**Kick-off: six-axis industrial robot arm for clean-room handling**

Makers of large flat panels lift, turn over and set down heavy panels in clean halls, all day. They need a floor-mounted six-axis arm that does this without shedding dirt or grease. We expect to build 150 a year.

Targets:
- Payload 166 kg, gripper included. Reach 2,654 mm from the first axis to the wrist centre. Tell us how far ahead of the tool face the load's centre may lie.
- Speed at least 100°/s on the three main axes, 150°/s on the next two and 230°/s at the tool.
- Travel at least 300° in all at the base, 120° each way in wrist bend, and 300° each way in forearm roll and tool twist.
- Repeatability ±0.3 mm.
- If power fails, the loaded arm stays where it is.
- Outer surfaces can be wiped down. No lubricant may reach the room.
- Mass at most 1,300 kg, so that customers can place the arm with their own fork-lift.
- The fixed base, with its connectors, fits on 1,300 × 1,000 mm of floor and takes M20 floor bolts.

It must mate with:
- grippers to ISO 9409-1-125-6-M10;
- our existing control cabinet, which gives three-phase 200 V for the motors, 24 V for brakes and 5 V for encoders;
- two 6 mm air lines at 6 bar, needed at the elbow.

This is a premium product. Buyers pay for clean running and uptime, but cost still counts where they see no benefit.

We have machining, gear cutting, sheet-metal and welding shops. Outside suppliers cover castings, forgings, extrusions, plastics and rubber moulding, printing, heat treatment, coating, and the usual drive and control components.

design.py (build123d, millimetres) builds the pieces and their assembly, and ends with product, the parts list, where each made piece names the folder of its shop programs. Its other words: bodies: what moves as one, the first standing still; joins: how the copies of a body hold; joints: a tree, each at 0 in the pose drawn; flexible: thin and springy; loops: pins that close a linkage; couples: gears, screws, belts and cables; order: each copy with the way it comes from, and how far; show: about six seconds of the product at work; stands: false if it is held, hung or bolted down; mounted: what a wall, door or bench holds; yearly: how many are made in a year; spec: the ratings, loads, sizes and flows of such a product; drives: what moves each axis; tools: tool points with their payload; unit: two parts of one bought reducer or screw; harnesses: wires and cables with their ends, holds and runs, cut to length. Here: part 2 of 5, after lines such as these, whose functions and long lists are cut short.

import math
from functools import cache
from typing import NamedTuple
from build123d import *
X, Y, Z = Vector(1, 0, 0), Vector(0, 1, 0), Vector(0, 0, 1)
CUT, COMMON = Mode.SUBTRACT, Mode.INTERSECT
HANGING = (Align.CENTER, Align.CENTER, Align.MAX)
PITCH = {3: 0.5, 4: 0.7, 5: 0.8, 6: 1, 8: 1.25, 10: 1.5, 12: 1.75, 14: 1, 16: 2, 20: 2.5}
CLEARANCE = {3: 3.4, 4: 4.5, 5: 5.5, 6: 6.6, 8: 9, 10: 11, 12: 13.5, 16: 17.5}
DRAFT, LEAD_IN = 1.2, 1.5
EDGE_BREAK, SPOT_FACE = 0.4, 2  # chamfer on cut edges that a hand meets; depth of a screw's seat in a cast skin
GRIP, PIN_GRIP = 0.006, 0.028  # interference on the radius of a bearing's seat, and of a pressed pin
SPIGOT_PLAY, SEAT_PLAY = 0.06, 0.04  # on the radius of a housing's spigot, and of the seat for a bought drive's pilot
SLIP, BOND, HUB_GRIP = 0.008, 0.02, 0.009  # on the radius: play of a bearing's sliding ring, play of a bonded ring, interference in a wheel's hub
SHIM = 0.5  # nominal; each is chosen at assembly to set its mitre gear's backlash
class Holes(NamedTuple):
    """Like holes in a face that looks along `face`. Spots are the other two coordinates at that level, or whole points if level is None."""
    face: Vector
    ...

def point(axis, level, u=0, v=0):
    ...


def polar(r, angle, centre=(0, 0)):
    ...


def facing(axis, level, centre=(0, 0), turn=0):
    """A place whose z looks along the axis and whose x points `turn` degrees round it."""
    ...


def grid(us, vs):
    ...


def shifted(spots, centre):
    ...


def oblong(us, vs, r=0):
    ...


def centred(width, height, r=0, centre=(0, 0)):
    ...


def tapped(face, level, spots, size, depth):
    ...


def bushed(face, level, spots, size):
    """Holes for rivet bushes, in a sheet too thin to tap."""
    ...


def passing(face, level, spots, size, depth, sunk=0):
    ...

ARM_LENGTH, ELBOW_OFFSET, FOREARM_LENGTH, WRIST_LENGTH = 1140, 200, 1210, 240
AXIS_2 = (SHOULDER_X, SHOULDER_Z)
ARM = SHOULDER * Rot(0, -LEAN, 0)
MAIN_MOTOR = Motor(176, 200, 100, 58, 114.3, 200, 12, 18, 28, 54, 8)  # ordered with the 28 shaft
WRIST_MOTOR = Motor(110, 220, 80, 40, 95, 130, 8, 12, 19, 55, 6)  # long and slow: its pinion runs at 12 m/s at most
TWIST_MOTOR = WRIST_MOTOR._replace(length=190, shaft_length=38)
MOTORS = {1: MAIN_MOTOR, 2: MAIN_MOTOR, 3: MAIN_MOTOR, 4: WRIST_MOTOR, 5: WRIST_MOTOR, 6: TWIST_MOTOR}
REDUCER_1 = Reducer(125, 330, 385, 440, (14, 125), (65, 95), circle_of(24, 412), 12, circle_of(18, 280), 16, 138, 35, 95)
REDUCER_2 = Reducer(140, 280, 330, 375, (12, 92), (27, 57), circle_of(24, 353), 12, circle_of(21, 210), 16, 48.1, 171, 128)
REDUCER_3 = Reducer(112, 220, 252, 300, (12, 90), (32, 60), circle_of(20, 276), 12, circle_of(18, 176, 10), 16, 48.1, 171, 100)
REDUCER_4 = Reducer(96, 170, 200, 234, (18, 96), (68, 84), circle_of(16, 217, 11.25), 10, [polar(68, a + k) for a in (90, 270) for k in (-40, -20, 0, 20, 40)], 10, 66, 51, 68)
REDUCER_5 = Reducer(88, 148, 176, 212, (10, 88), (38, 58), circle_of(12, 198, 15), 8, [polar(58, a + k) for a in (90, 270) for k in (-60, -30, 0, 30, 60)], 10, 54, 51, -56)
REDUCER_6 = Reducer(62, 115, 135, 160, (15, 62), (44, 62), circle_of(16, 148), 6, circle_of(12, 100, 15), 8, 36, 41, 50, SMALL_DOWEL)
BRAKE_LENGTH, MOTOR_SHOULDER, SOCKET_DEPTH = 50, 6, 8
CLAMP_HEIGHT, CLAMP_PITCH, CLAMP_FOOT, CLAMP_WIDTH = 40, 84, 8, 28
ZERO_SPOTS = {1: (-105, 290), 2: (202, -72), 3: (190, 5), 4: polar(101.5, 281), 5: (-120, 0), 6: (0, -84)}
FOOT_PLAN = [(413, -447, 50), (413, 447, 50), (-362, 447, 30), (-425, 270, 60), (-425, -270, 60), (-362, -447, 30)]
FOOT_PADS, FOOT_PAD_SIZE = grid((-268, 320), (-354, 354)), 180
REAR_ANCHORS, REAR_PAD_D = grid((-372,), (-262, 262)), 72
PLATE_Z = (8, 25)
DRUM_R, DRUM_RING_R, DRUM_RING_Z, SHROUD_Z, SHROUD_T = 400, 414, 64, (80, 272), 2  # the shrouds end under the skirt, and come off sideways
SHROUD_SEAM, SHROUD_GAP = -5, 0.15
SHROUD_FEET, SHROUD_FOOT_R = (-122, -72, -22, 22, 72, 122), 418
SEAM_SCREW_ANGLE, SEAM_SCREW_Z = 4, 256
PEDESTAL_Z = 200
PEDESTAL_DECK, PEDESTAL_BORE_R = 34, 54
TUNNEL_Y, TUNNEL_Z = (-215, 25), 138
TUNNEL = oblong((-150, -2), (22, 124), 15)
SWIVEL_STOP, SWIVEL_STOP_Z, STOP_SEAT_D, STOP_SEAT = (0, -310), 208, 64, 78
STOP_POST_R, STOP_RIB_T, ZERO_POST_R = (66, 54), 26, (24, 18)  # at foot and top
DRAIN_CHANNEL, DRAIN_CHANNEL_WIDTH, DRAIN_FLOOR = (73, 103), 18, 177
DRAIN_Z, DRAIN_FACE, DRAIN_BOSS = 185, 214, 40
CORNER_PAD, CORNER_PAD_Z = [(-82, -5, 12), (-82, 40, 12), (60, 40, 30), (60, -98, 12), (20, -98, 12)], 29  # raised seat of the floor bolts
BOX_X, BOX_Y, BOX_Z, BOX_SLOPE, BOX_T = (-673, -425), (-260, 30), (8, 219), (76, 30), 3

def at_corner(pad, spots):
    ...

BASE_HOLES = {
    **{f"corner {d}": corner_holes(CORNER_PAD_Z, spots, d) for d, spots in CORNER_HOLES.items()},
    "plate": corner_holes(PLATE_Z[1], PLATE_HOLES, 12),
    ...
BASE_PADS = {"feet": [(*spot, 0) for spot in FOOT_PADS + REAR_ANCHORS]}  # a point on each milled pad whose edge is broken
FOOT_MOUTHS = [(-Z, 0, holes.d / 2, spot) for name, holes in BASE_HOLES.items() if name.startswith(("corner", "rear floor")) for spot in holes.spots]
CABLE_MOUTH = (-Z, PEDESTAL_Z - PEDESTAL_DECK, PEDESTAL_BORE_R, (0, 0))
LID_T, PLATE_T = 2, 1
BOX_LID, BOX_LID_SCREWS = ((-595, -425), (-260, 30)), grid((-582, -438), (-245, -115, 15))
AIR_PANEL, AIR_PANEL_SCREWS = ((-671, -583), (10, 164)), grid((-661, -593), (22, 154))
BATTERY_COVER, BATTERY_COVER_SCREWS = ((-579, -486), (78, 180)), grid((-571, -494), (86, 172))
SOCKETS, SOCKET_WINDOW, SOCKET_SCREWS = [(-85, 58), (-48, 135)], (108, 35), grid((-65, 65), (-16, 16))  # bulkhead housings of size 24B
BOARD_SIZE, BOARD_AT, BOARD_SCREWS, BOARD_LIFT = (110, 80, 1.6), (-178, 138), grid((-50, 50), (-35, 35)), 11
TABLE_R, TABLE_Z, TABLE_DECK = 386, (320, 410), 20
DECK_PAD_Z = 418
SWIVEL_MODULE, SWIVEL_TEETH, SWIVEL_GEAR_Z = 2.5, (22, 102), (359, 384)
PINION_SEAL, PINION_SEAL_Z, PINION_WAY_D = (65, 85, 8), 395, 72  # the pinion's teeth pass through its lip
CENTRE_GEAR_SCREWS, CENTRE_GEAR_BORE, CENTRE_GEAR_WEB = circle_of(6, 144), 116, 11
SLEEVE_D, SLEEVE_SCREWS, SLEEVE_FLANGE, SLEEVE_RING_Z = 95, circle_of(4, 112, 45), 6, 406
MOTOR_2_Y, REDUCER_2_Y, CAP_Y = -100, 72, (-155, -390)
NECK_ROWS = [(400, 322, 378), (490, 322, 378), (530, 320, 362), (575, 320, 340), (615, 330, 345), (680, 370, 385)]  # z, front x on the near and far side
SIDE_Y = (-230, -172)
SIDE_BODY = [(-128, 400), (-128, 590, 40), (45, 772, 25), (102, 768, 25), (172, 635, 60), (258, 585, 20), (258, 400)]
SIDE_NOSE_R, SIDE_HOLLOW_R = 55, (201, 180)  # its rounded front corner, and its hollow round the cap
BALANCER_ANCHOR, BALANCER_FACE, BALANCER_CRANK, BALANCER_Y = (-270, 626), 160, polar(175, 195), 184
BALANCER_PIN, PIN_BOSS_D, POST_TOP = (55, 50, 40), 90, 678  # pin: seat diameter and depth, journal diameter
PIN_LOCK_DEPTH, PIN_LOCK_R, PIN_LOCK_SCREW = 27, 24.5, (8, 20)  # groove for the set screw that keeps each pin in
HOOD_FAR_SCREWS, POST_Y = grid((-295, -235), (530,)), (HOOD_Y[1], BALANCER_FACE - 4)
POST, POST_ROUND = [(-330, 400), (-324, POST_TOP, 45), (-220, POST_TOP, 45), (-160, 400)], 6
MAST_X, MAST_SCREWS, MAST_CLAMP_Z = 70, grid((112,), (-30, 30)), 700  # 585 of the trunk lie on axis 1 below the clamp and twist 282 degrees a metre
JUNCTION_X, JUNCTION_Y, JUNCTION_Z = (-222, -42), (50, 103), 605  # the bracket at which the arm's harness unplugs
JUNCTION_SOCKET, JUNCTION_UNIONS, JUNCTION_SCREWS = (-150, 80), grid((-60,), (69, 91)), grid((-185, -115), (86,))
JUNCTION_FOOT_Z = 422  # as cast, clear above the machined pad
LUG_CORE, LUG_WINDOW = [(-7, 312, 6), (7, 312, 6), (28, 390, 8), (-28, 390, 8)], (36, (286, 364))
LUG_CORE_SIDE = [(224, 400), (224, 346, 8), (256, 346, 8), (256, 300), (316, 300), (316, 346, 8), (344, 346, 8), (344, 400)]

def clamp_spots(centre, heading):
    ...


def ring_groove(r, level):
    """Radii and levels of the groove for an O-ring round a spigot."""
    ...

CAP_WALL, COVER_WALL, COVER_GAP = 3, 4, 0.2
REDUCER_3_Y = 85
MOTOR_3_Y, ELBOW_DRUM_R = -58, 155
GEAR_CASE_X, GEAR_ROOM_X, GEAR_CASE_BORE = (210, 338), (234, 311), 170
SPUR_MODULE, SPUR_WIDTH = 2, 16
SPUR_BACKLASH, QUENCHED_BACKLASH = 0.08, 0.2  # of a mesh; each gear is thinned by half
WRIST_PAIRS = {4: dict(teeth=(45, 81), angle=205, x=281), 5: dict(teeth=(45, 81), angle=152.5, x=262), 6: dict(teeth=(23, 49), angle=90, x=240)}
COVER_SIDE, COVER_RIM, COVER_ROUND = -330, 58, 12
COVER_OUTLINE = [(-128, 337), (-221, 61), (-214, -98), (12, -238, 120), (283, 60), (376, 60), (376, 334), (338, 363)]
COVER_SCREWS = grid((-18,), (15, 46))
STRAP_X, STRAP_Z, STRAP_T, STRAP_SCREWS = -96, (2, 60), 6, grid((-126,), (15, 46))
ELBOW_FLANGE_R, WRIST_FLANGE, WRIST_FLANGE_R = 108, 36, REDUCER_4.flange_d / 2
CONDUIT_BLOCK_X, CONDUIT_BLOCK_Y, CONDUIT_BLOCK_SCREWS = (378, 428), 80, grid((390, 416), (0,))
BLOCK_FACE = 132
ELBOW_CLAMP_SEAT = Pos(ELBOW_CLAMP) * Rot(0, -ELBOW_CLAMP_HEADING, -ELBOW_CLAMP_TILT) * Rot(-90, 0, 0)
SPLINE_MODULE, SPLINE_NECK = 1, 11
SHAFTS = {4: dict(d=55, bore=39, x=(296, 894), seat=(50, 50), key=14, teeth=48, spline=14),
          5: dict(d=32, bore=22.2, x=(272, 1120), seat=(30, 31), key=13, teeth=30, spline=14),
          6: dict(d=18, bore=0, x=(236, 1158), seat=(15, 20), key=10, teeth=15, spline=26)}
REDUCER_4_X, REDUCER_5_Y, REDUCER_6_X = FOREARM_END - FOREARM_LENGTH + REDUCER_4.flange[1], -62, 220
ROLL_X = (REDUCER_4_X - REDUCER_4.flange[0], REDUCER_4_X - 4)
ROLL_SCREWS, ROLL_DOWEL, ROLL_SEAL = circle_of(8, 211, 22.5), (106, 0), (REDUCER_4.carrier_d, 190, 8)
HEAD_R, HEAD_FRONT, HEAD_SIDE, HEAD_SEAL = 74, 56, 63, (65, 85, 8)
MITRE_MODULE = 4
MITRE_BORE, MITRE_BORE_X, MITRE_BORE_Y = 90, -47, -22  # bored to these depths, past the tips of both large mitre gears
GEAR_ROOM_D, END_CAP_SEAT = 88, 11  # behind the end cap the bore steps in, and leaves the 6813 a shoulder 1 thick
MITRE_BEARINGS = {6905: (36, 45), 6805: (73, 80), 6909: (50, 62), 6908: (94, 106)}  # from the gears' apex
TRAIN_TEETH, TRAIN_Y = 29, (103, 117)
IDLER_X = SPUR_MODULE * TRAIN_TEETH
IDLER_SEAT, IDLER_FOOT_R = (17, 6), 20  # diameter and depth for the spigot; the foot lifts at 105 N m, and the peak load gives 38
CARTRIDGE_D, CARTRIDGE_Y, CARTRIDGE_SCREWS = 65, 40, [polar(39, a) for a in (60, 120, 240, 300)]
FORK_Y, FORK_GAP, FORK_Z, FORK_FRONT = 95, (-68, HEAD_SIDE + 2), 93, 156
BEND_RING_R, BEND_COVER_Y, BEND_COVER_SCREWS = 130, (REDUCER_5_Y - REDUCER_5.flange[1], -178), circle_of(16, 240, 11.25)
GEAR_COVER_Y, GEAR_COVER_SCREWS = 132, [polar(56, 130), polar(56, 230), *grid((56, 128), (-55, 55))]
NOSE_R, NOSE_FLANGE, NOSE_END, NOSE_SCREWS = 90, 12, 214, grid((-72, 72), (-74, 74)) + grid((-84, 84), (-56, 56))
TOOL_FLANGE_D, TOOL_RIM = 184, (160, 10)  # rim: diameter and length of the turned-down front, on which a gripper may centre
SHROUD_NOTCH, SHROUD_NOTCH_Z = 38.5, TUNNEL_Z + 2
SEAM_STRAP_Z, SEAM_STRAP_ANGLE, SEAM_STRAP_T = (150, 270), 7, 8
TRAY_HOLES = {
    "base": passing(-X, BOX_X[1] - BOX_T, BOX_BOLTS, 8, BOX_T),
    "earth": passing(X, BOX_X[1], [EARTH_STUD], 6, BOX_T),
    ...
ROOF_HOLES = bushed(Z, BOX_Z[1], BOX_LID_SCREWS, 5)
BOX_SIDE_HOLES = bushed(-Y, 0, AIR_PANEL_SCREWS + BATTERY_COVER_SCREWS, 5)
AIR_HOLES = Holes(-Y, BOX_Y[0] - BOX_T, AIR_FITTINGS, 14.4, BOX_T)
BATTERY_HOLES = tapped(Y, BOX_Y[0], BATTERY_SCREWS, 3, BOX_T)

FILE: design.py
CONDUIT_BLOCK_HOLES = {"forearm": passing(Y, BLOCK_FACE, CONDUIT_BLOCK_SCREWS, 8, 52, sunk=26),
                       "clamp": tapped(Plane(ELBOW_CLAMP_SEAT).z_dir, None, [(ELBOW_CLAMP_SEAT * Pos(*s)).position for s in clamp_spots((0, 0), 0)], 6, 11)}
ROLL_OUTSIDE = [(WRIST_FLANGE_R, ROLL_X[0]), (WRIST_FLANGE_R, -309), (110, -298, 10), (110, -263, 5), (112, -259, 3), (112, -252), (108, ROLL_X[1])]
ROLL_RIB_R, ROLL_RIB_X = 89, (ROLL_X[1] - 1 - ROLL_SEAL[2], REDUCER_4_X - REDUCER_4.case[0] + 1)  # the seal is pressed up to it
ROLL_INSIDE = [(ROLL_SEAL[1] / 2 + 0.5, ROLL_X[1]), (ROLL_SEAL[1] / 2, ROLL_X[1] - 1), (ROLL_SEAL[1] / 2, ROLL_RIB_X[0]), (ROLL_RIB_R, ROLL_RIB_X[0]), (ROLL_RIB_R, ROLL_RIB_X[1]), (REDUCER_4.case_seat, ROLL_RIB_X[1]),
               (REDUCER_4.case_seat, ROLL_X[0] + LEAD_IN), (REDUCER_4.case_seat + 1, ROLL_X[0])]
FORK_CORNER, NOSE_SPIGOT_D = 36, 168
FORK_BLEND = {25: 100, 65: 108, 100: 97, 135: FORK_Z - 0.5}  # half height of the near cheek, where it sweeps up into the bend ring
GEAR_COVER_PLAN = [(-65, -65, 64), (154, -65, 12), (154, 65, 12), (-65, 65, 64)]
GEAR_COVER_ROOM = [(-47, -47, 46), (150, -47, 12), (150, 47, 12), (-47, 47, 46)]
GEAR_COVER_HOLES = passing(Y, GEAR_COVER_Y, GEAR_COVER_SCREWS, 6, GEAR_COVER_Y - FORK_Y, sunk=7)
GEAR_COVER_GREASE = tapped(Y, GEAR_COVER_Y, [(IDLER_X / 2, 30)], 6, 5)
BEND_COVER_OUTSIDE = [(BEND_RING_R, BEND_COVER_Y[0]), (BEND_RING_R, -132), (BEND_RING_R - 2, -134), (111, -134), (90, BEND_COVER_Y[1], 6), (0, BEND_COVER_Y[1])]
BEND_COVER_INSIDE = [(0, -167), (78, -167), (78, -152), (REDUCER_5.case_seat, -152), (REDUCER_5.case_seat, BEND_COVER_Y[0] - LEAD_IN), (REDUCER_5.case_seat + 1, BEND_COVER_Y[0])]
NOSE_OUTSIDE = [(NOSE_SPIGOT_D / 2 - 0.5, FORK_FRONT - 4), (NOSE_SPIGOT_D / 2 - SPIGOT_PLAY, FORK_FRONT - 3.5), (NOSE_SPIGOT_D / 2 - SPIGOT_PLAY, FORK_FRONT), (125, FORK_FRONT), (125, FORK_FRONT + NOSE_FLANGE), (NOSE_R, FORK_FRONT + NOSE_FLANGE, 2),
                (NOSE_R, NOSE_END - 1), (NOSE_R - 1, NOSE_END)]
NOSE_INSIDE = [(68.5, NOSE_END), (REDUCER_6.case_seat, NOSE_END - 1), (REDUCER_6.case_seat, 176), (80.5, 176), (80.5, FORK_FRONT - 4)]
TOOL_FLANGE = [(0, REDUCER_6_X), (REDUCER_6.carrier_seat, REDUCER_6_X), (REDUCER_6.carrier_seat, 216), (58.5, 215), (TOOL_FLANGE_D / 2 - 1, 215), (TOOL_FLANGE_D / 2, 216), (TOOL_FLANGE_D / 2, WRIST_LENGTH - TOOL_RIM[1] - 2), (TOOL_FLANGE_D / 2 - 2, WRIST_LENGTH - TOOL_RIM[1]),
               (TOOL_RIM[0] / 2, WRIST_LENGTH - TOOL_RIM[1]), (TOOL_RIM[0] / 2, WRIST_LENGTH - 1), (TOOL_RIM[0] / 2 - 1, WRIST_LENGTH),
               (40.5, WRIST_LENGTH), (40, WRIST_LENGTH - 0.5), (40, WRIST_LENGTH - 8), (0, WRIST_LENGTH - 8)]
BACK_PLATE = [(*COVER_OUTLINE[0], 12), (*COVER_OUTLINE[1], 12), (*COVER_OUTLINE[2], 12), COVER_OUTLINE[3], COVER_OUTLINE[4], (*COVER_OUTLINE[5], 10), (376, 111, 9), (213, 111, 4), (213, 289, 4), (376, 289, 9),
              (*COVER_OUTLINE[6], 12), (*COVER_OUTLINE[7], 12)]
BACK_PLATE_INSET, CABLE_WINDOW = 6, dict(size=(100, 56), r=24, centre=(-60, 280))
ELBOW_TIES = [(170, 304), (40, 290)]
STRAP_HOLES = tapped(-Y, COVER_SIDE + COVER_WALL, COVER_SCREWS, 6, STRAP_T)
MAST_HOLES = tapped(-X, CLAMP_HEIGHT, clamp_spots((0, MAST_CLAMP_Z), 90), 6, STRAP_T)
JUNCTION_HOLES = {"foot": passing(Z, JUNCTION_FOOT_Z + BOX_T, JUNCTION_SCREWS, 8, BOX_T), "socket": bushed(-Z, JUNCTION_Z - BOX_T, shifted(SOCKET_SCREWS, JUNCTION_SOCKET), 4),
                  "air": Holes(-Z, JUNCTION_Z - BOX_T, JUNCTION_UNIONS, 14.4, BOX_T)}

# ---------------------------------------------------------------- bought parts
REDUCERS = [REDUCER_1, REDUCER_2, REDUCER_3, REDUCER_4, REDUCER_5, REDUCER_6]
BEARINGS = {6001: (12, 28, 8), 6003: (17, 35, 10), 6010: (50, 80, 16), 6805: (25, 37, 7), 6806: (30, 42, 7), 6813: (65, 85, 10), 6905: (25, 42, 9), 6908: (40, 62, 12), 6909: (45, 68, 12)}
NECK_SEATS = {"seat of the end cap": (MITRE_BORE, HEAD_FRONT - END_CAP_SEAT), "room of the gears": (GEAR_ROOM_D, MITRE_BORE_X),
              "seat of the 6909": (BEARINGS[6909][1] + 2 * BOND, -MITRE_BEARINGS[6909][1] - SHIM),
              "seat of the 6908": (BEARINGS[6908][1] + 2 * SLIP, -MITRE_BEARINGS[6908][1] - 1)}  # diameter, floor
CARRIER_O_RING, MOTOR_O_RING = (240, 125, 125, 100, 130, 75), {MAIN_MOTOR: 125, WRIST_MOTOR: 100, TWIST_MOTOR: 100}
CASE_O_RING, CASE_RING_DEPTH = {1: 380, 2: 325, 3: 247, 4: 195, 5: 171}, 7  # depth: behind the flange
O_RINGS = {"Large": CARRIER_O_RING[0], "Main": CARRIER_O_RING[1], "Wrist": CARRIER_O_RING[3], "Bend": CARRIER_O_RING[4], "Flange": CARRIER_O_RING[5], "Hand": CASE_O_RING[5],
           **{f"Case {k}": CASE_O_RING[k] for k in (1, 2, 3)}, "Sleeve": 90, "Elbow": 165, "Forearm": CASE_O_RING[4], "Cartridge": 60}
OIL_SEALS = {4: (65, 80, 8), 5: (42, 56, 7), 6: (18, 35, 7)}  # each runs on the drive of its axis, and they close the elbow's oil bath
OIL_SEAL_FLOOR = {4: GEAR_CASE_X[1] - 11, 5: 288, 6: 271}
MAIN_POWER, MAIN_SIGNAL, WRIST_POWER, WRIST_SIGNAL = Vector(122, 0, -176), Vector(64, 0, -236), Vector(72, 0, -135), Vector(18, 0, -10)  # the last from the encoder's end
INPUT_COLLAR = (24, 32)
INPUT_END = {1: SWIVEL_GEAR_Z[0] - PEDESTAL_Z, 2: REDUCER_2_Y - MOTOR_2_Y - MOTOR_SHOULDER, 3: REDUCER_3_Y - MOTOR_3_Y - MOTOR_SHOULDER, 4: REDUCER_4.length, 5: 80, 6: 54 - SHIM}
INPUT_SPLINE = {5: (-14 - SHIM, 11.5), 6: (-79.5, -INPUT_END[6])}
SHIM_RINGS = {"Neck": (63, 67.9, SHIM), "Bend": (32, 45, SHIM), "Twist": (18, 25, SHIM)}
INPUT_HOLES = {1: [tapped(-Z, -INPUT_END[1], CENTRE_GEAR_SCREWS, 8, 18)], 5: [tapped(Z, INPUT_SPLINE[5][1], [(0, 0)], 12, 22)], 6: [tapped(-Z, INPUT_SPLINE[6][0], [(0, 0)], 8, 18)]}
CRANK = (ARM * Pos(point(Y, BALANCER_Y, *BALANCER_CRANK))).position
ANCHOR = point(Y, BALANCER_Y, *BALANCER_ANCHOR)
BALANCER_LENGTH = (CRANK - ANCHOR).length
BALANCER_EYE, BALANCER_EYE_R, BALANCER_BORE, BALANCER_PISTON = 30, 40, (92, 322), (115, 135)


# ---------------------------------------------------------------- gears and turned pieces: (radius, z) profiles
class Gear(NamedTuple):
    module: float
    teeth: int
    span: tuple  # of the teeth
    hub: list  # the rest of the profile, from the top of the teeth round through the bore
    keyway: tuple = None  # depth from the axis, width
    holes: tuple = ()
    backlash: float = SPUR_BACKLASH

    @property
    def profile(self):
        tip = self.module * (self.teeth / 2 + 1)
        return [(tip - 0.5, self.span[0]), (tip, self.span[0] + 0.5), (tip, self.span[1] - 0.5), (tip - 0.5, self.span[1]), *self.hub]

    @property
    def length(self):
        return max(z for _, z in self.hub)


def bore_line(r, top, bottom=0):
    return [(r + 0.5, top), (r, top - 0.5), (r, bottom + 0.5), (r + 0.5, bottom)]


def keyway(shaft_d, key):
    return shaft_d / 2 + {5: 2.3, 6: 2.8, 8: 3.3}[key], key  # DIN 6885


def pinion_seat(axis):
    return MOTORS[axis].shaft_length - MOTOR_SHOULDER + 0.5


def motor_pinion(axis):
    start, seat = WRIST_PAIRS[axis]["x"] - GEAR_CASE_X[0] - MOTOR_SHOULDER, pinion_seat(axis)
    end, r = start + SPUR_WIDTH, MOTORS[axis].shaft_d / 2
    return Gear(SPUR_MODULE, WRIST_PAIRS[axis]["teeth"][0], (start, end), [(13, end), (13, seat), (r, seat), (r, 0.5), (r + 0.5, 0), (18, 0), (19, 1), (19, start)], keyway(2 * r, MOTORS[axis].key))


def shaft_wheel(axis):
    """Keyed, and shrunk onto its shaft's ground seat up to the bearing or shoulder; the larger two carry the next axis's seal.
    A 6805 between the twist gear's nose and the bend gear's collar locates the inner shaft both ways; its journal floats in the 6001."""
    r, (collar, start), (hub, nose, end) = SHAFTS[axis]["seat"][0] / 2, WHEEL_COLLARS[axis], WHEEL_HUBS[axis]
    bore, rim, (journal, ring, width) = r - HUB_GRIP, start + SPUR_WIDTH - 1, BEARINGS[6805]
    if axis == 6:
        step, clear = end - width, SHAFTS[6]["d"] / 2 + 0.3
        line = [(hub, step), (journal / 2 + GRIP, step), (journal / 2 + GRIP, end - 0.5), (nose, end), (clear, end), (clear, step), *bore_line(bore, step)]
    else:
        seal, floor = OIL_SEALS[axis + 1][1], OIL_SEAL_FLOOR[axis + 1] - WRIST_PAIRS[axis]["x"] + start
        mouth = [(seal / 2, width + 0.8), (seal / 2 + 0.2, width), (ring / 2 + BOND, width), (ring / 2 + BOND, 0.5), (ring / 2 + 0.5, 0)] if collar else [(seal / 2, 0.8), (seal / 2 + 0.5, 0)]
        line = [(hub, end - 5), (nose, end), *bore_line(bore, end, floor), (seal / 2, floor), *mouth]
    back = [(collar - 0.5, 0), (collar, 0.5), (collar, start)] if collar else []
    return Gear(SPUR_MODULE, WRIST_PAIRS[axis]["teeth"][1], (start, rim), [(hub, rim), *line, *back], (r + WHEEL_KEY[2] - WHEEL_KEY_SEAT + 0.1, WHEEL_KEY[0]))


def spline_bore_r(teeth):
    return SPLINE_MODULE * (teeth / 2 - 0.75)


SPLINE_BACKLASH, SHAFT_JOURNAL = 0.04, (11.98, 10, 1.5)  # journal: diameter, and its ends behind the wheel
WHEEL_HUBS = {4: (OIL_SEALS[4][0] / 2, 29, 49), 5: (OIL_SEALS[5][0] / 2, 17, 40), 6: (14, 12, 27)}  # radius, radius at the nose, length of the wheel
WHEEL_COLLARS = {4: (0, 0), 5: (23, 6), 6: (12.5, 4)}  # radius and length behind the teeth
WHEEL_KEY, WHEEL_KEY_SEAT = (5, 18, 3), 1.9  # DIN 6885-3, the low form
SWIVEL_WIDTH, SWIVEL_PINION_LENGTH = SWIVEL_GEAR_Z[1] - SWIVEL_GEAR_Z[0], DECK_PAD_Z - MOTOR_SHOULDER - SWIVEL_GEAR_Z[0]
PINION_HUB_R = 24
SWIVEL_PINION = Gear(SWIVEL_MODULE, SWIVEL_TEETH[0], (SWIVEL_PINION_LENGTH - SWIVEL_WIDTH - 2, SWIVEL_PINION_LENGTH),
                     [*bore_line(MAIN_MOTOR.shaft_d / 2, SWIVEL_PINION_LENGTH), (PINION_HUB_R - 1, 0), (PINION_HUB_R, 1), (PINION_HUB_R, SWIVEL_PINION_LENGTH - SWIVEL_WIDTH - 2)], keyway(MAIN_MOTOR.shaft_d, MAIN_MOTOR.key), backlash=QUENCHED_BACKLASH)
SEAL_RING = [(PINION_SEAL[0] / 2 - 0.5, 4), (PINION_SEAL[0] / 2, 4.5), (PINION_SEAL[0] / 2, SWIVEL_PINION.span[0] - 4), (PINION_SEAL[0] / 2 - 2, SWIVEL_PINION.span[0]),
             *bore_line(PINION_HUB_R - HUB_GRIP, SWIVEL_PINION.span[0], 4)]  # pressed on after hobbing, up to the teeth
PINION_CAP = (13.5, 44, 4)  # bedded in sealant, it shuts the pinion's bore and keyway
CENTRE_GEAR = Gear(SWIVEL_MODULE, SWIVEL_TEETH[1], (0, SWIVEL_WIDTH), [(82.5, SWIVEL_WIDTH), (82, SWIVEL_WIDTH - 0.5), (82, CENTRE_GEAR_WEB), *bore_line(CENTRE_GEAR_BORE / 2, CENTRE_GEAR_WEB)],
                   holes=(passing(Z, CENTRE_GEAR_WEB, CENTRE_GEAR_SCREWS, 8, CENTRE_GEAR_WEB),), backlash=QUENCHED_BACKLASH)
TRAIN_SEAT_D, TRAIN_KEY, TRAIN_WIDTH, TRAIN_HUB = 15, (5, 18), TRAIN_Y[1] - TRAIN_Y[0], TRAIN_Y[0] - FORK_Y
TRAIN_KEY_Z = sum(TRAIN_Y) / 2 - 4.5
TRAIN_GEAR = Gear(SPUR_MODULE, TRAIN_TEETH, (TRAIN_HUB, TRAIN_HUB + TRAIN_WIDTH), [*bore_line(TRAIN_SEAT_D / 2, TRAIN_HUB + TRAIN_WIDTH), (11.5, 0), (14, 2.5), (14, TRAIN_HUB)], keyway(TRAIN_SEAT_D, TRAIN_KEY[0]))
IDLER = Gear(SPUR_MODULE, TRAIN_TEETH, (0, TRAIN_WIDTH), [(18, TRAIN_WIDTH), (17.5 - GRIP, TRAIN_WIDTH - 0.5), (17.5 - GRIP, 2), (15.5, 2), (15.5, 0.5), (16, 0)])
IDLER_SPIGOT_R, IDLER_SPIGOT_END = IDLER_SEAT[0] / 2 + 0.012, FORK_Y - IDLER_SEAT[1] + 0.5
IDLER_PIN = [(4.2, IDLER_SPIGOT_END), (8, IDLER_SPIGOT_END), (IDLER_SPIGOT_R, IDLER_SPIGOT_END + 0.5), (IDLER_SPIGOT_R, FORK_Y), (IDLER_FOOT_R, FORK_Y), (IDLER_FOOT_R, FORK_Y + 5.5), (IDLER_FOOT_R - 1, FORK_Y + 6.5),
             (11, FORK_Y + 6.5, 2), (11, TRAIN_Y[0] + 2), (8.5 - SLIP, TRAIN_Y[0] + 2), (8.5 - SLIP, TRAIN_Y[1] - 2.8), (8, TRAIN_Y[1] - 2.3), (4.2, TRAIN_Y[1] - 2.3)]
MITRE_ADDENDUM, MITRE_BACKLASH = 0.8 * MITRE_MODULE, 0.12  # of a mesh, as set by the shims
LARGE_SPLINE_R, SMALL_SPLINE_R = (spline_bore_r(SHAFTS[k]["teeth"]) for k in (5, 6))
LARGE_STEM, SMALL_STEM = MITRE_BEARINGS[6908][1], MITRE_BEARINGS[6805][1]


def mitre_journal(number):
    """The seat of a bearing on a mitre gear's stem, from its shoulder to its lead-in."""
    r, (start, end) = BEARINGS[number][0] / 2, MITRE_BEARINGS[number]
    return [(r + GRIP, start), (r + GRIP, end - 0.5), (r - 0.3, end)]


# Only the teeth are hardened, by induction; the splines lie behind them in tempered steel and keep their broached size.
LARGE_MITRE = dict(teeth=20, face=12, spline=SHAFTS[5]["teeth"],
                   hub=[(25.5, 46), (25.5, MITRE_BEARINGS[6909][0]), *mitre_journal(6909), (22.2, MITRE_BEARINGS[6908][0]), *mitre_journal(6908), (LARGE_SPLINE_R + 1, LARGE_STEM), (LARGE_SPLINE_R, LARGE_STEM - 1),
                        (LARGE_SPLINE_R, SMALL_STEM + 2), (18.5 + SLIP, SMALL_STEM + 2), (18.5 + SLIP, MITRE_BEARINGS[6805][0] - 1), (18.8, MITRE_BEARINGS[6805][0] - 2), (18.8, MITRE_BEARINGS[6905][1]),
                        (21 + BOND, MITRE_BEARINGS[6905][1]), (21 + BOND, 35.5), (21.5, 35)])
SMALL_MITRE = dict(teeth=14, face=10, spline=SHAFTS[6]["teeth"],
                   hub=[(15, 33), (15, MITRE_BEARINGS[6905][0]), mitre_journal(6905)[0], *mitre_journal(6805)[1:], *bore_line(SMALL_SPLINE_R, SMALL_STEM, 54), (9, 54), (9, 24)])
MITRE_SPACER = [(14, MITRE_BEARINGS[6905][1]), (14.3, MITRE_BEARINGS[6905][1] + 0.3), (14.3, MITRE_BEARINGS[6805][0] - 0.3), (14, MITRE_BEARINGS[6805][0]),
                (12.6, MITRE_BEARINGS[6805][0]), (12.6, MITRE_BEARINGS[6905][1])]
BEND_MITRE = {**LARGE_MITRE, "hub": [(22.5, 46, 2), (22.5, 75.5), (22, 76), *bore_line(LARGE_SPLINE_R, 76, 50), (18.5, 50), (18.5, 35.5), (19, 35)]}
TWIST_MITRE = {**SMALL_MITRE, "hub": [(12.5, 33, 2), (12.5, 49.5), (12, 50), *bore_line(SMALL_SPLINE_R, 50, 35), (9, 35), (9, 24)]}
MITRE_SHAFT = dict(teeth=14, face=10, hub=[(11, 33), (11, CARTRIDGE_Y), (8.5 + GRIP, CARTRIDGE_Y), (8.5 + GRIP, FORK_Y - 1), (8, FORK_Y - 0.5), (TRAIN_SEAT_D / 2 - 0.01, FORK_Y - 0.5), (TRAIN_SEAT_D / 2 - 0.01, TRAIN_Y[1] - 1),
                                           (TRAIN_SEAT_D / 2 - 0.5, TRAIN_Y[1] - 0.5), (0, TRAIN_Y[1] - 0.5), (0, 24)])
MITRE_SHAFT_HOLES = tapped(Z, TRAIN_Y[1] - 0.5, [(0, 0)], 6, 13)
CARTRIDGE_FLANGE, CARTRIDGE_RING_Y = (FORK_Y + SHIM, FORK_Y + 6), 80
CARTRIDGE = [(CARTRIDGE_D / 2 - 1.5, CARTRIDGE_Y), (CARTRIDGE_D / 2 - 0.01, CARTRIDGE_Y + 3), (CARTRIDGE_D / 2 - 0.01, CARTRIDGE_FLANGE[0]), *grid((45,), CARTRIDGE_FLANGE), (18, CARTRIDGE_FLANGE[1]),
             (18, FORK_Y), (17.5 + SLIP, FORK_Y - 0.5), (17.5 + SLIP, FORK_Y - 10.02), (15.5, FORK_Y - 10.02), (15.5, CARTRIDGE_Y + 10), (17.5 + SLIP, CARTRIDGE_Y + 10), (17.5 + SLIP, CARTRIDGE_Y + 0.5), (18, CARTRIDGE_Y)]
CARTRIDGE_GROOVE = ring_groove(CARTRIDGE_D / 2, CARTRIDGE_RING_Y)
BEARING_SPACER = [(10.7, CARTRIDGE_Y + 10), (11, CARTRIDGE_Y + 10.3), (11, FORK_Y - 10.3), (10.7, FORK_Y - 10), *bore_line(8.6, FORK_Y - 10, CARTRIDGE_Y + 10)]  # takes the end screw's pull off the balls
CARTRIDGE_FLATS, CARTRIDGE_HOLES = 66, passing(Z, CARTRIDGE_FLANGE[1], CARTRIDGE_SCREWS, 6, 6)
CABLE_SLEEVE = [(SLEEVE_D / 2 - 1, PEDESTAL_Z - 20), (SLEEVE_D / 2 - 0.05, PEDESTAL_Z - 17), (SLEEVE_D / 2 - 0.05, DECK_PAD_Z), (61.5, DECK_PAD_Z), (61.5, DECK_PAD_Z + SLEEVE_FLANGE), (45, DECK_PAD_Z + SLEEVE_FLANGE),
                (42.5, DECK_PAD_Z + SLEEVE_FLANGE - 4), (42.5, PEDESTAL_Z - 16), (45, PEDESTAL_Z - 20)]
SLEEVE_HOLES = passing(Z, DECK_PAD_Z + SLEEVE_FLANGE, SLEEVE_SCREWS, 6, SLEEVE_FLANGE)
SLEEVE_GROOVE = ring_groove(SLEEVE_D / 2, SLEEVE_RING_Z)
SLEEVE_SEAL = (SLEEVE_D - 0.1, 120, 12)
# An overrun at full load and speed (4.5 kJ) flattens the sleeve and bends the pin by 20 degrees, with 290 kN at the lug's tip; both are then renewed.
# The lug bears 10700 N m of the 22700 at which it would yield.
STOP_PIN = [(0, 3 - STOP_SEAT), (STOP_SEAT_D / 2 - 1, 3 - STOP_SEAT), (STOP_SEAT_D / 2 + PIN_GRIP, 6 - STOP_SEAT), (STOP_SEAT_D / 2 + PIN_GRIP, 0), (36, 0), (36, 8), (25.4, 8, 6), (25.4, 88), (23, 91), (0, 91)]
STOP_SLEEVE = ((25, 42.5), (14, 90))
PIN_SHANK_R, PIN_JOURNAL_R = BALANCER_PIN[0] / 2 + PIN_GRIP, BALANCER_PIN[2] / 2 - 0.02
PIN_JOURNAL = [BALANCER_Y - BALANCER_FACE + side * (BALANCER_EYE / 2 + 0.2) for side in (-1, 1)]
PIN_COLLAR_R, PIN_FILLET = 32, 4
PIVOT_PIN = [(0, 1 - BALANCER_PIN[1]), (BALANCER_PIN[0] / 2 - 1, 1 - BALANCER_PIN[1]), (PIN_SHANK_R, 3 - BALANCER_PIN[1]), (PIN_SHANK_R, 0), (PIN_COLLAR_R, 0), (PIN_COLLAR_R, PIN_JOURNAL[0]), (PIN_JOURNAL_R, PIN_JOURNAL[0], PIN_FILLET),
             (PIN_JOURNAL_R, PIN_JOURNAL[1] - 1), (BALANCER_PIN[2] / 2 - 1, PIN_JOURNAL[1]), (0, PIN_JOURNAL[1])]
PIVOT_PIN_GROOVE = ((PIN_LOCK_R, PIN_SHANK_R), (-PIN_LOCK_DEPTH - 4.25, -PIN_LOCK_DEPTH + 4.25))
PIVOT_PIN_HOLES = tapped(Z, PIN_JOURNAL[1], [(0, 0)], 16, 24)


# ================================================================ features
def plane(axis, level):
    return Plane.YZ.offset(level) if axis.X else Plane.XZ.offset(-level) if axis.Y else Plane.XY.offset(level)

def outline(on, corners):
    """A polygon of (u, v) or (u, v, radius) corners."""
    corners = [c for c, before in zip(corners, [corners[-1], *corners]) if math.dist(c[:2], before[:2]) > 1e-6]
    with BuildSketch() as sketch:
        Polygon(*[c[:2] for c in corners], align=None)
        for radius in sorted({c[2] for c in corners if len(c) > 2 and c[2] > 0}):
            fillet([sketch.vertices().sort_by(lambda v, c=c: math.dist((v.X, v.Y), c[:2]))[0] for c in corners if c[2:] == (radius,)], radius)
    return on * sketch.sketch


def prism(axis, start, end, corners, mode=Mode.ADD):
    return extrude(outline(plane(axis, start), corners), abs(end - start), dir=axis * (end - start), mode=mode)


def drafted(axis, start, end, corners, mode=Mode.ADD, angle=DRAFT):
    """A prism that narrows from start to end."""
    face = outline(plane(axis, start), corners).face()
    return extrude(face if face.normal_at().dot(axis) * (end - start) > 0 else -face, abs(end - start), taper=angle, mode=mode)


def rod(axis, start, end, d, centre=(0, 0), mode=Mode.ADD):
    with Locations(facing(axis, max(start, end), centre)):
        return Cylinder(d / 2, abs(end - start), align=HANGING, mode=mode)


def turned(axis, profile, centre=(0, 0), mode=Mode.ADD, start=0, arc=360):
    """Revolves (radius, level) corners about an axis."""
    origin, out = point(axis, 0, *centre), point(axis, 0, *polar(1, start))
    return revolve(outline(Plane(origin, out, out.cross(axis)), profile), Axis(origin, -Y if axis.Y else axis), arc, mode=mode)


def drill(*patterns):
    cutters = []
    for holes in patterns:
        steps = [holes.sunk] * bool(holes.sunk) + [(holes.d, holes.depth)] + [(tap_drill(holes.d), holes.depth + holes.spare * PITCH[holes.d]) for _ in range(holes.kind == "tap")]
        tops, tip = [0] + [depth for _, depth in steps], 0.3 * holes.d if holes.d > 20 or holes.pointed else 0
        (mouth, _), *wall = [(d / 2, -z) for (d, depth), top in zip(steps, tops) for z in (top, depth)]
        cutter = turned(Z, [(0, 0), (mouth + holes.edge, 0), (mouth, -holes.edge), *wall, (0, -tops[-1] - tip)], mode=Mode.PRIVATE)
        cutters += [seat * cutter for seat in seats(holes)]
    if cutters:
        add(cutters, mode=CUT)


def lead_in(face, level, r, centre, size=LEAD_IN):
    """Chamfers the mouth of a bore, so that it cuts no O-ring and no hand."""
    out = sum(face)
    turned(face * out, [(r - 1, level), (r + size, level), (r - 1, level - out * (size + 1))], centre, CUT)


def pad_rims(piece, places):
    """The outlines of the flat faces on which those points lie."""
    flats = piece.faces().filter_by(GeomType.PLANE)
    return [next(face for face in flats if face.is_inside(place)).outer_wire() for place in places]


def break_edges(piece, pads):
    chamfer([edge for places in pads.values() for rim in pad_rims(piece, places) for edge in rim.edges()], EDGE_BREAK)


def rim_line(r, start, end):
    """The rim of a turned flange, with both edges broken."""
    return [(r - EDGE_BREAK, start), (r, start + EDGE_BREAK), (r, end - EDGE_BREAK), (r - EDGE_BREAK, end)]


def break_round_edge(face, level, r, centre=(0, 0), angles=(0, 360)):
    out = sum(face)
    turned(face * out, [(r - EDGE_BREAK, level), (r + EDGE_BREAK, level), (r + EDGE_BREAK, level - 2 * out * EDGE_BREAK)], centre, CUT, angles[0], angles[1] - angles[0])


def tap_drill(size):
    return round(size - PITCH[size] + 0.001, 1)


def seats(holes, grip=0):
    """Where the screws of a pattern bear."""
    return [Plane(mouth + holes.face * grip, z_dir=holes.face).location for mouth in holes.mouths]


def folded(line, t):
    """The section of a sheet that lies to the left of a line, bent to an inner radius of one thickness."""
    points = [Vector(p) for p in line]
    ways = [(b - a).normalized() for a, b in zip(points, points[1:])]
    near, far = [], []
    for p, before, after in zip(points, ways[:1] + ways, ways + ways[-1:]):
        turn = before.cross(after).Z
        q = p + Z.cross(before + after) * (t / (1 + before.dot(after)))
        radii = (0, 0) if abs(turn) < 1e-6 else (2 * t, t) if turn > 0 else (t, 2 * t)
        near.append((p.X, p.Y, radii[0]))
        far.append((q.X, q.Y, radii[1]))
    return near + far[::-1]


def eased(rows, z):
    """The row at z, on curves through the given rows that never overshoot them."""
    k = max(i for i in range(len(rows) - 1) if rows[i][0] <= z)
    rates = [[(v - u) / (b[0] - a[0]) for u, v in zip(a, b)] for a, b in zip(rows, rows[1:])]
    slopes = [rates[0], *([2 * p * q / (p + q) if p * q > 0 else 0 for p, q in zip(a, b)] for a, b in zip(rates, rates[1:])), rates[-1]]
    h = rows[k + 1][0] - rows[k][0]
    t = (z - rows[k][0]) / h
    return [(1 + 2 * t) * (1 - t) ** 2 * a + t * (1 - t) ** 2 * h * p + t * t * (3 - 2 * t) * b + t * t * (t - 1) * h * q for a, b, p, q in zip(rows[k], rows[k + 1], slopes[k], slopes[k + 1])]


def half_tooth(module, teeth, r, backlash):
    """Half the angle of a 20 degree involute tooth at radius r; it gives half the backlash of its mesh."""
    pitch_r = module * teeth / 2
    base_r = pitch_r * math.cos(math.radians(20))
    at_pitch, here = math.radians(20), math.acos(min(base_r / r, 1))
    return math.degrees((math.pi * module - backlash) / 4 / pitch_r + math.tan(at_pitch) - at_pitch - math.tan(here) + here)


@cache
def gear_outline(module, teeth, backlash=SPUR_BACKLASH, addendum=1, dedendum=1.25):
    """An involute gear with a tooth on its x axis."""
    tip, root = module * (teeth / 2 + addendum), module * (teeth / 2 - dedendum)
    foot = max(root, module * teeth / 2 * math.cos(math.radians(20)))
    foot = root if foot - root < 0.1 * module else foot
    radii = (foot, (2 * foot + tip) / 3, tip)
    half = [half_tooth(module, teeth, r, backlash) for r in radii]
    with BuildLine() as tooth:
        for side in (-1, 1):
            ThreePointArc(*[polar(r, side * a) for r, a in zip(radii, half)])
            if foot > root:
                Line(polar(root, side * half[0]), polar(foot, side * half[0]))
        CenterArc((0, 0), tip, -half[2], 2 * half[2])
        CenterArc((0, 0), root, half[0], 360 / teeth - 2 * half[0])
    return Face(Wire([edge.rotate(Axis.Z, 360 * k / teeth) for k in range(teeth) for edge in tooth.edges()]))


def cut_teeth(module, teeth, start, end, backlash=SPUR_BACKLASH):
    with BuildSketch(Plane.XY.offset(start)) as gaps:
        Circle(module * (teeth / 2 + 1.2))
        add(gear_outline(module, teeth, backlash, 1.05), mode=CUT)
    extrude(gaps.sketch, end - start, dir=Z, mode=CUT)


def cut_spline_bore(teeth, start, end):
    extrude(Pos(0, 0, start) * spline_bore(teeth), end - start, dir=Z, mode=CUT)


def spline_bore(teeth):
    return gear_outline(SPLINE_MODULE, teeth, -SPLINE_BACKLASH, 1.2, 0.75)


def cut_keyway(start, end, depth, width):
    prism(Z, start, end, oblong((0, depth), (-width / 2, width / 2)), CUT)


def mesh_turn(driver_turn, driver_teeth, teeth, bearing):
    """How a gear must be turned to mesh with its driver, from which it lies at that bearing."""
    return bearing + 180 + ((bearing - driver_turn) * driver_teeth + 180) / teeth


# ================================================================ base
def base_body(stock=0):
    top, pilot = PEDESTAL_Z + 8, REDUCER_1.carrier_seat
    with BuildPart() as body:
        drafted(Z, *PLATE_Z, FOOT_PLAN, angle=3)
        fillet(body.edges().group_by(Axis.Z)[-1], 4)
        for pad in FOOT_PADS:
            drafted(Z, PLATE_Z[0], -stock, centred(FOOT_PAD_SIZE, FOOT_PAD_SIZE, 50, pad), angle=3)
        for anchor in REAR_ANCHORS:  # each floor bolt clamps on a pad
            turned(Z, [(0, -stock), (REAR_PAD_D / 2 - 0.5 - stock / 16, -stock), (REAR_PAD_D / 2, PLATE_Z[0]), (0, PLATE_Z[0])], anchor)
        turned(Z, [(0, 20), (DRUM_RING_R - 2, 20), (DRUM_RING_R - 3, DRUM_RING_Z - 2, 4), (DRUM_R - 0.5, DRUM_RING_Z - 2, 2), (DRUM_R - 1, SHROUD_Z[0]), (382, SHROUD_Z[0], 3), (378, 44, 10), (262, 44, 20),
                   (196, top, 6), (pilot - stock, top), (pilot - 1.1 * stock, PEDESTAL_Z + stock), (0, PEDESTAL_Z + stock)], start=180)
        fillet(body.edges(Select.NEW), 2)
        for pad in FOOT_PADS:
            drafted(Z, PLATE_Z[1], CORNER_PAD_Z, at_corner(pad, CORNER_PAD if pad[0] * pad[1] < 0 else CORNER_PAD[::-1]), angle=30)
        for angle in SHROUD_FEET:
            turned(Z, [(0, 20), (18, 20), (16, DRUM_RING_Z, 2), (0, DRUM_RING_Z)], polar(SHROUD_FOOT_R - 3, angle))
        drafted(Z, PLATE_Z[0], TUNNEL_Z, oblong((BOX_X[1] - 5, -150), TUNNEL_Y))
        split(bisect_by=plane(X, BOX_X[1] - 2 * stock), keep=Keep.TOP)
        drafted(Z, 20, TUNNEL_Z - 2, centred(30, 20, 6, (-366, TUNNEL_Y[0] + 8)), angle=0.01)
        turned(Z, [(0, 40), (ZERO_POST_R[0], 40), (ZERO_POST_R[1], SWIVEL_STOP_Z, 3), (0, SWIVEL_STOP_Z)], ZERO_SPOTS[1])
        fillet(body.edges(Select.NEW), 5)
        drafted(Z, 140, top - 3, oblong((-DRAIN_BOSS / 2, DRAIN_BOSS / 2), (185, DRAIN_FACE + 4)))
        # the stop post, with ribs to the floor and to the pedestal
        turned(Z, [(0, 40), (STOP_POST_R[0], 40), (STOP_POST_R[1], SWIVEL_STOP_Z), (STOP_POST_R[1] - stock / 10, SWIVEL_STOP_Z + stock), (0, SWIVEL_STOP_Z + stock)], SWIVEL_STOP, start=45)
        loft([outline(plane(Z, z), centred(length, t, 8, SWIVEL_STOP)) for z, length, t in ((40, 380, STOP_RIB_T + 8), (190, 120, STOP_RIB_T))])
        drafted(Z, 40, 190, oblong((-STOP_RIB_T, STOP_RIB_T), (SWIVEL_STOP[1], -185)))
        drafted(Z, 40, SHROUD_Z[0] - 4, oblong((-56, 56), (-388, SWIVEL_STOP[1])))
    return body.part


def base_room(stock=0):
    """The hollows of pedestal and stop post, the seat of the sleeve's seal and the cable tunnel"""
    under, seat, floor = PEDESTAL_Z - PEDESTAL_DECK, SLEEVE_SEAL[1] / 2 - stock, PEDESTAL_Z - SLEEVE_SEAL[2] + stock
    with BuildPart() as room:
        turned(Z, [(0, -30), (233, -30), (235, PLATE_Z[0]), (234, 40, 20), (180, under + 6, 10), (158, under + 6), (156, under - stock),
                   (PEDESTAL_BORE_R, under - stock), (PEDESTAL_BORE_R, floor), (seat, floor), (seat, PEDESTAL_Z + stock), (55, 250), (0, 250)])
        prism(X, BOX_X[1] - 10, -100, TUNNEL)
        prism(X, BOX_X[1] + 26, -165, oblong((TUNNEL_Y[0] + 17, -100), (22, 124), 15))
        turned(Z, [(0, -30), (35, -30), (36, PLATE_Z[0]), (15, SWIVEL_STOP_Z - STOP_SEAT + 6, 3), (0, SWIVEL_STOP_Z - STOP_SEAT + 6)], SWIVEL_STOP)
    return room.part


def make_base():
    with BuildPart() as base:
        add(base_body())
        add(base_room(), mode=CUT)
        rod(Z, SWIVEL_STOP_Z - STOP_SEAT, SWIVEL_STOP_Z, STOP_SEAT_D, SWIVEL_STOP, CUT)
        prism(Z, DRAIN_Z - 18, PEDESTAL_Z + 8, oblong((-DRAIN_BOSS, DRAIN_BOSS), (DRAIN_FACE, DRAIN_FACE + 5)), CUT)
        with BuildSketch(plane(Z, PEDESTAL_Z)), Locations((0, sum(DRAIN_CHANNEL) / 2)):
            SlotCenterToCenter(DRAIN_CHANNEL[1] - DRAIN_CHANNEL[0], DRAIN_CHANNEL_WIDTH, rotation=90)
        extrude(amount=DRAIN_FLOOR - PEDESTAL_Z, mode=CUT)
        break_edges(base, BASE_PADS)
        for mouth in (*FOOT_MOUTHS, CABLE_MOUTH):
            lead_in(*mouth, EDGE_BREAK)
        prism(Y, *TUNNEL_Y, shifted([(-1, -1), (EDGE_BREAK + 1, -1), (-1, EDGE_BREAK + 1)], (BOX_X[1], PLATE_Z[0])), CUT)
        drill(*BASE_HOLES.values())
    return base.part


def shroud_half(notched):
    """Half of the drum's skin, from its seam on +x round through +y."""
    with BuildPart() as shroud:
        turned(Z, oblong((DRUM_R - SHROUD_T, DRUM_R), SHROUD_Z), start=SHROUD_GAP, arc=180 - 2 * SHROUD_GAP)
        if notched:
            turned(Z, oblong((DRUM_R - 5, DRUM_R + 5), (0, SHROUD_NOTCH_Z)), mode=CUT, arc=SHROUD_NOTCH)
        drill(seam_hole(DRUM_R, CLEARANCE[8]))
    return shroud.part


def seam_hole(r, d, kind="drill"):
    return Holes(Vector(polar(1, SEAM_SCREW_ANGLE)), None, [(*polar(r, SEAM_SCREW_ANGLE), SEAM_SCREW_Z)], d, SEAM_STRAP_T + 0.5, kind)


def make_seam_strap():
    with BuildPart() as strap:
        turned(Z, oblong((DRUM_R - SHROUD_T - SEAM_STRAP_T, DRUM_R - SHROUD_T), SEAM_STRAP_Z), start=-SEAM_STRAP_ANGLE, arc=2 * SEAM_STRAP_ANGLE)
        drill(seam_hole(DRUM_R - SHROUD_T, 8, "tap"))
    return strap.part


def make_shroud_foot():
    with BuildPart() as foot:
        prism(Y, -11, 11, folded([(DRUM_R, DRUM_RING_Z + 30), (DRUM_R, DRUM_RING_Z), (SHROUD_FOOT_R + 10, DRUM_RING_Z)], SHROUD_T))
        drill(passing(Z, DRUM_RING_Z + SHROUD_T, [(SHROUD_FOOT_R, 0)], 6, SHROUD_T))
    return foot.part


def flat_plate(axis, level, t, corners, *holes):
    """A lid or panel that lies on the face at that level."""
    with BuildPart() as plate:
        extrude(outline(plane(axis, level), corners), t, dir=axis)
        drill(*holes)
    return plate.part


def make_box_tray():
    with BuildPart() as tray:
        prism(Y, BOX_Y[0] + BOX_T, BOX_Y[1] - BOX_T, folded([(BOX_X[0], BOX_Z[1] - BOX_SLOPE[1] - 2.8), (BOX_X[0], BOX_Z[0]), (BOX_X[1], BOX_Z[0]), (BOX_X[1], BOX_Z[1] - BOX_T)], BOX_T))
        prism(X, BOX_X[1] - BOX_T, BOX_X[1], TUNNEL, CUT)
        for centre in SOCKETS:
            prism(X, BOX_X[0], BOX_X[0] + BOX_T, centred(*SOCKET_WINDOW, 3, centre), CUT)
        drill(*TRAY_HOLES.values())
    return tray.part


def make_box_roof():
    with BuildPart() as roof:
        prism(Y, BOX_Y[0] + BOX_T, BOX_Y[1] - BOX_T, folded([(BOX_X[1], BOX_Z[1]), (BOX_X[0] + BOX_SLOPE[0], BOX_Z[1]), (BOX_X[0], BOX_Z[1] - BOX_SLOPE[1])], BOX_T))
        prism(Z, BOX_Z[1] - BOX_T, BOX_Z[1], oblong((-570, -450), (-233, 3), 10), CUT)
        drill(ROOF_HOLES)
    return roof.part


def box_side(near):
    with BuildPart() as side:
        prism(Y, 0, BOX_T, [(BOX_X[0], BOX_Z[0], 2 * BOX_T), (BOX_X[1], BOX_Z[0], 2 * BOX_T), (BOX_X[1], BOX_Z[1]), (BOX_X[0] + BOX_SLOPE[0], BOX_Z[1], 2 * BOX_T), (BOX_X[0], BOX_Z[1] - BOX_SLOPE[1])])
        if near:
            prism(Y, 0, BOX_T, oblong((-657, -597), (40, 138), 8), CUT)
            prism(Y, 0, BOX_T, oblong((-563, -502), (92, 166), 6), CUT)
            drill(BOX_SIDE_HOLES)
    return side.part


def make_far_shroud():
    return shroud_half(notched=False)


def make_near_shroud():
    return shroud_half(notched=True)


def make_box_near_side():
    return box_side(near=True)


def make_box_far_side():
    return box_side(near=False)


def make_box_lid():
    return flat_plate(Z, BOX_Z[1], LID_T, oblong(*BOX_LID, 4), passing(-Z, BOX_Z[1], BOX_LID_SCREWS, 5, LID_T))


def make_air_panel():
    return flat_plate(-Y, BOX_Y[0], BOX_T, oblong(*AIR_PANEL, 3), passing(Y, BOX_Y[0], AIR_PANEL_SCREWS, 5, BOX_T), AIR_HOLES)


def make_battery_cover():
    return flat_plate(-Y, BOX_Y[0], BOX_T, oblong(*BATTERY_COVER, 6), passing(Y, BOX_Y[0], BATTERY_COVER_SCREWS, 5, BOX_T), BATTERY_HOLES)


def make_encoder_board():
    return flat_plate(Z, 0, BOARD_SIZE[2], centred(*BOARD_SIZE[:2]), Holes(-Z, 0, BOARD_SCREWS, 3.2, BOARD_SIZE[2]))


def make_stop_pin():
    return make_turned(STOP_PIN)


def make_buffer_sleeve():
    return make_turned(oblong(*STOP_SLEEVE))


# ================================================================ turning frame
def neck(wall=0):
    with BuildPart() as tower:
        loft([outline(plane(Z, z), [(185 + wall, -140 + wall, 26 - wall), (near - wall, -140 + wall, 26 - wall), (far - 1.4 * wall, 10 - wall, 24 - wall), (185 + wall, 10 - wall, 26 - wall)])
              for z, near, far in (eased(NECK_ROWS, z) for z in range(400, 681 - wall, 35))])
    return tower.part


def side_body():
    with BuildPart() as body:
        prism(Y, *SIDE_Y, SIDE_BODY)
        fillet(body.edges().group_by(Axis.Y)[0].filter_by(lambda edge: edge.center().Z > TABLE_Z[1]), 6)
        prism(Z, 300, 800, [(-200, SIDE_Y[0]), (SIDE_BODY[-1][0], SIDE_Y[0], SIDE_NOSE_R), (SIDE_BODY[-1][0], 0), (-200, 0)], COMMON)
        turned(Y, [(0, SIDE_Y[0]), *zip(SIDE_HOLLOW_R, SIDE_Y), (0, SIDE_Y[1])], AXIS_2, CUT)
    return body.part


def shoulder_lug(angle, side):
    """A stop lug that reaches over the reducer's flange, and the long flank that roots it in the barrel."""
    with BuildPart() as lug:
        prism(Y, -12, 11, [polar(r, angle + side * turn, AXIS_2) for r, turn in ((165, 0), (237, 0), (237, 18), (183, 55), (160, 50), (165, 25))])
        prism(Y, 11, 62, [polar(r, angle + side * turn, AXIS_2) for r, turn in ((192, 0), (237, 0), (237, 18), (198, 44), (192, 44), (192, 29), (192, 15))])
    return lug.part


def lug_core():
    with BuildPart() as core:
        prism(Y, 200, 400, LUG_CORE)
        prism(X, -60, 60, LUG_CORE_SIDE, COMMON)
        rod(X, -60, 60, *LUG_WINDOW)
    return core.part


def balancer_post():
    with BuildPart() as post:
        prism(Y, *POST_Y, POST)
        fillet(post.edges().filter_by(Axis.Y, reverse=True).filter_by(lambda edge: edge.center().Z > TABLE_Z[1]), POST_ROUND)
    return post.part
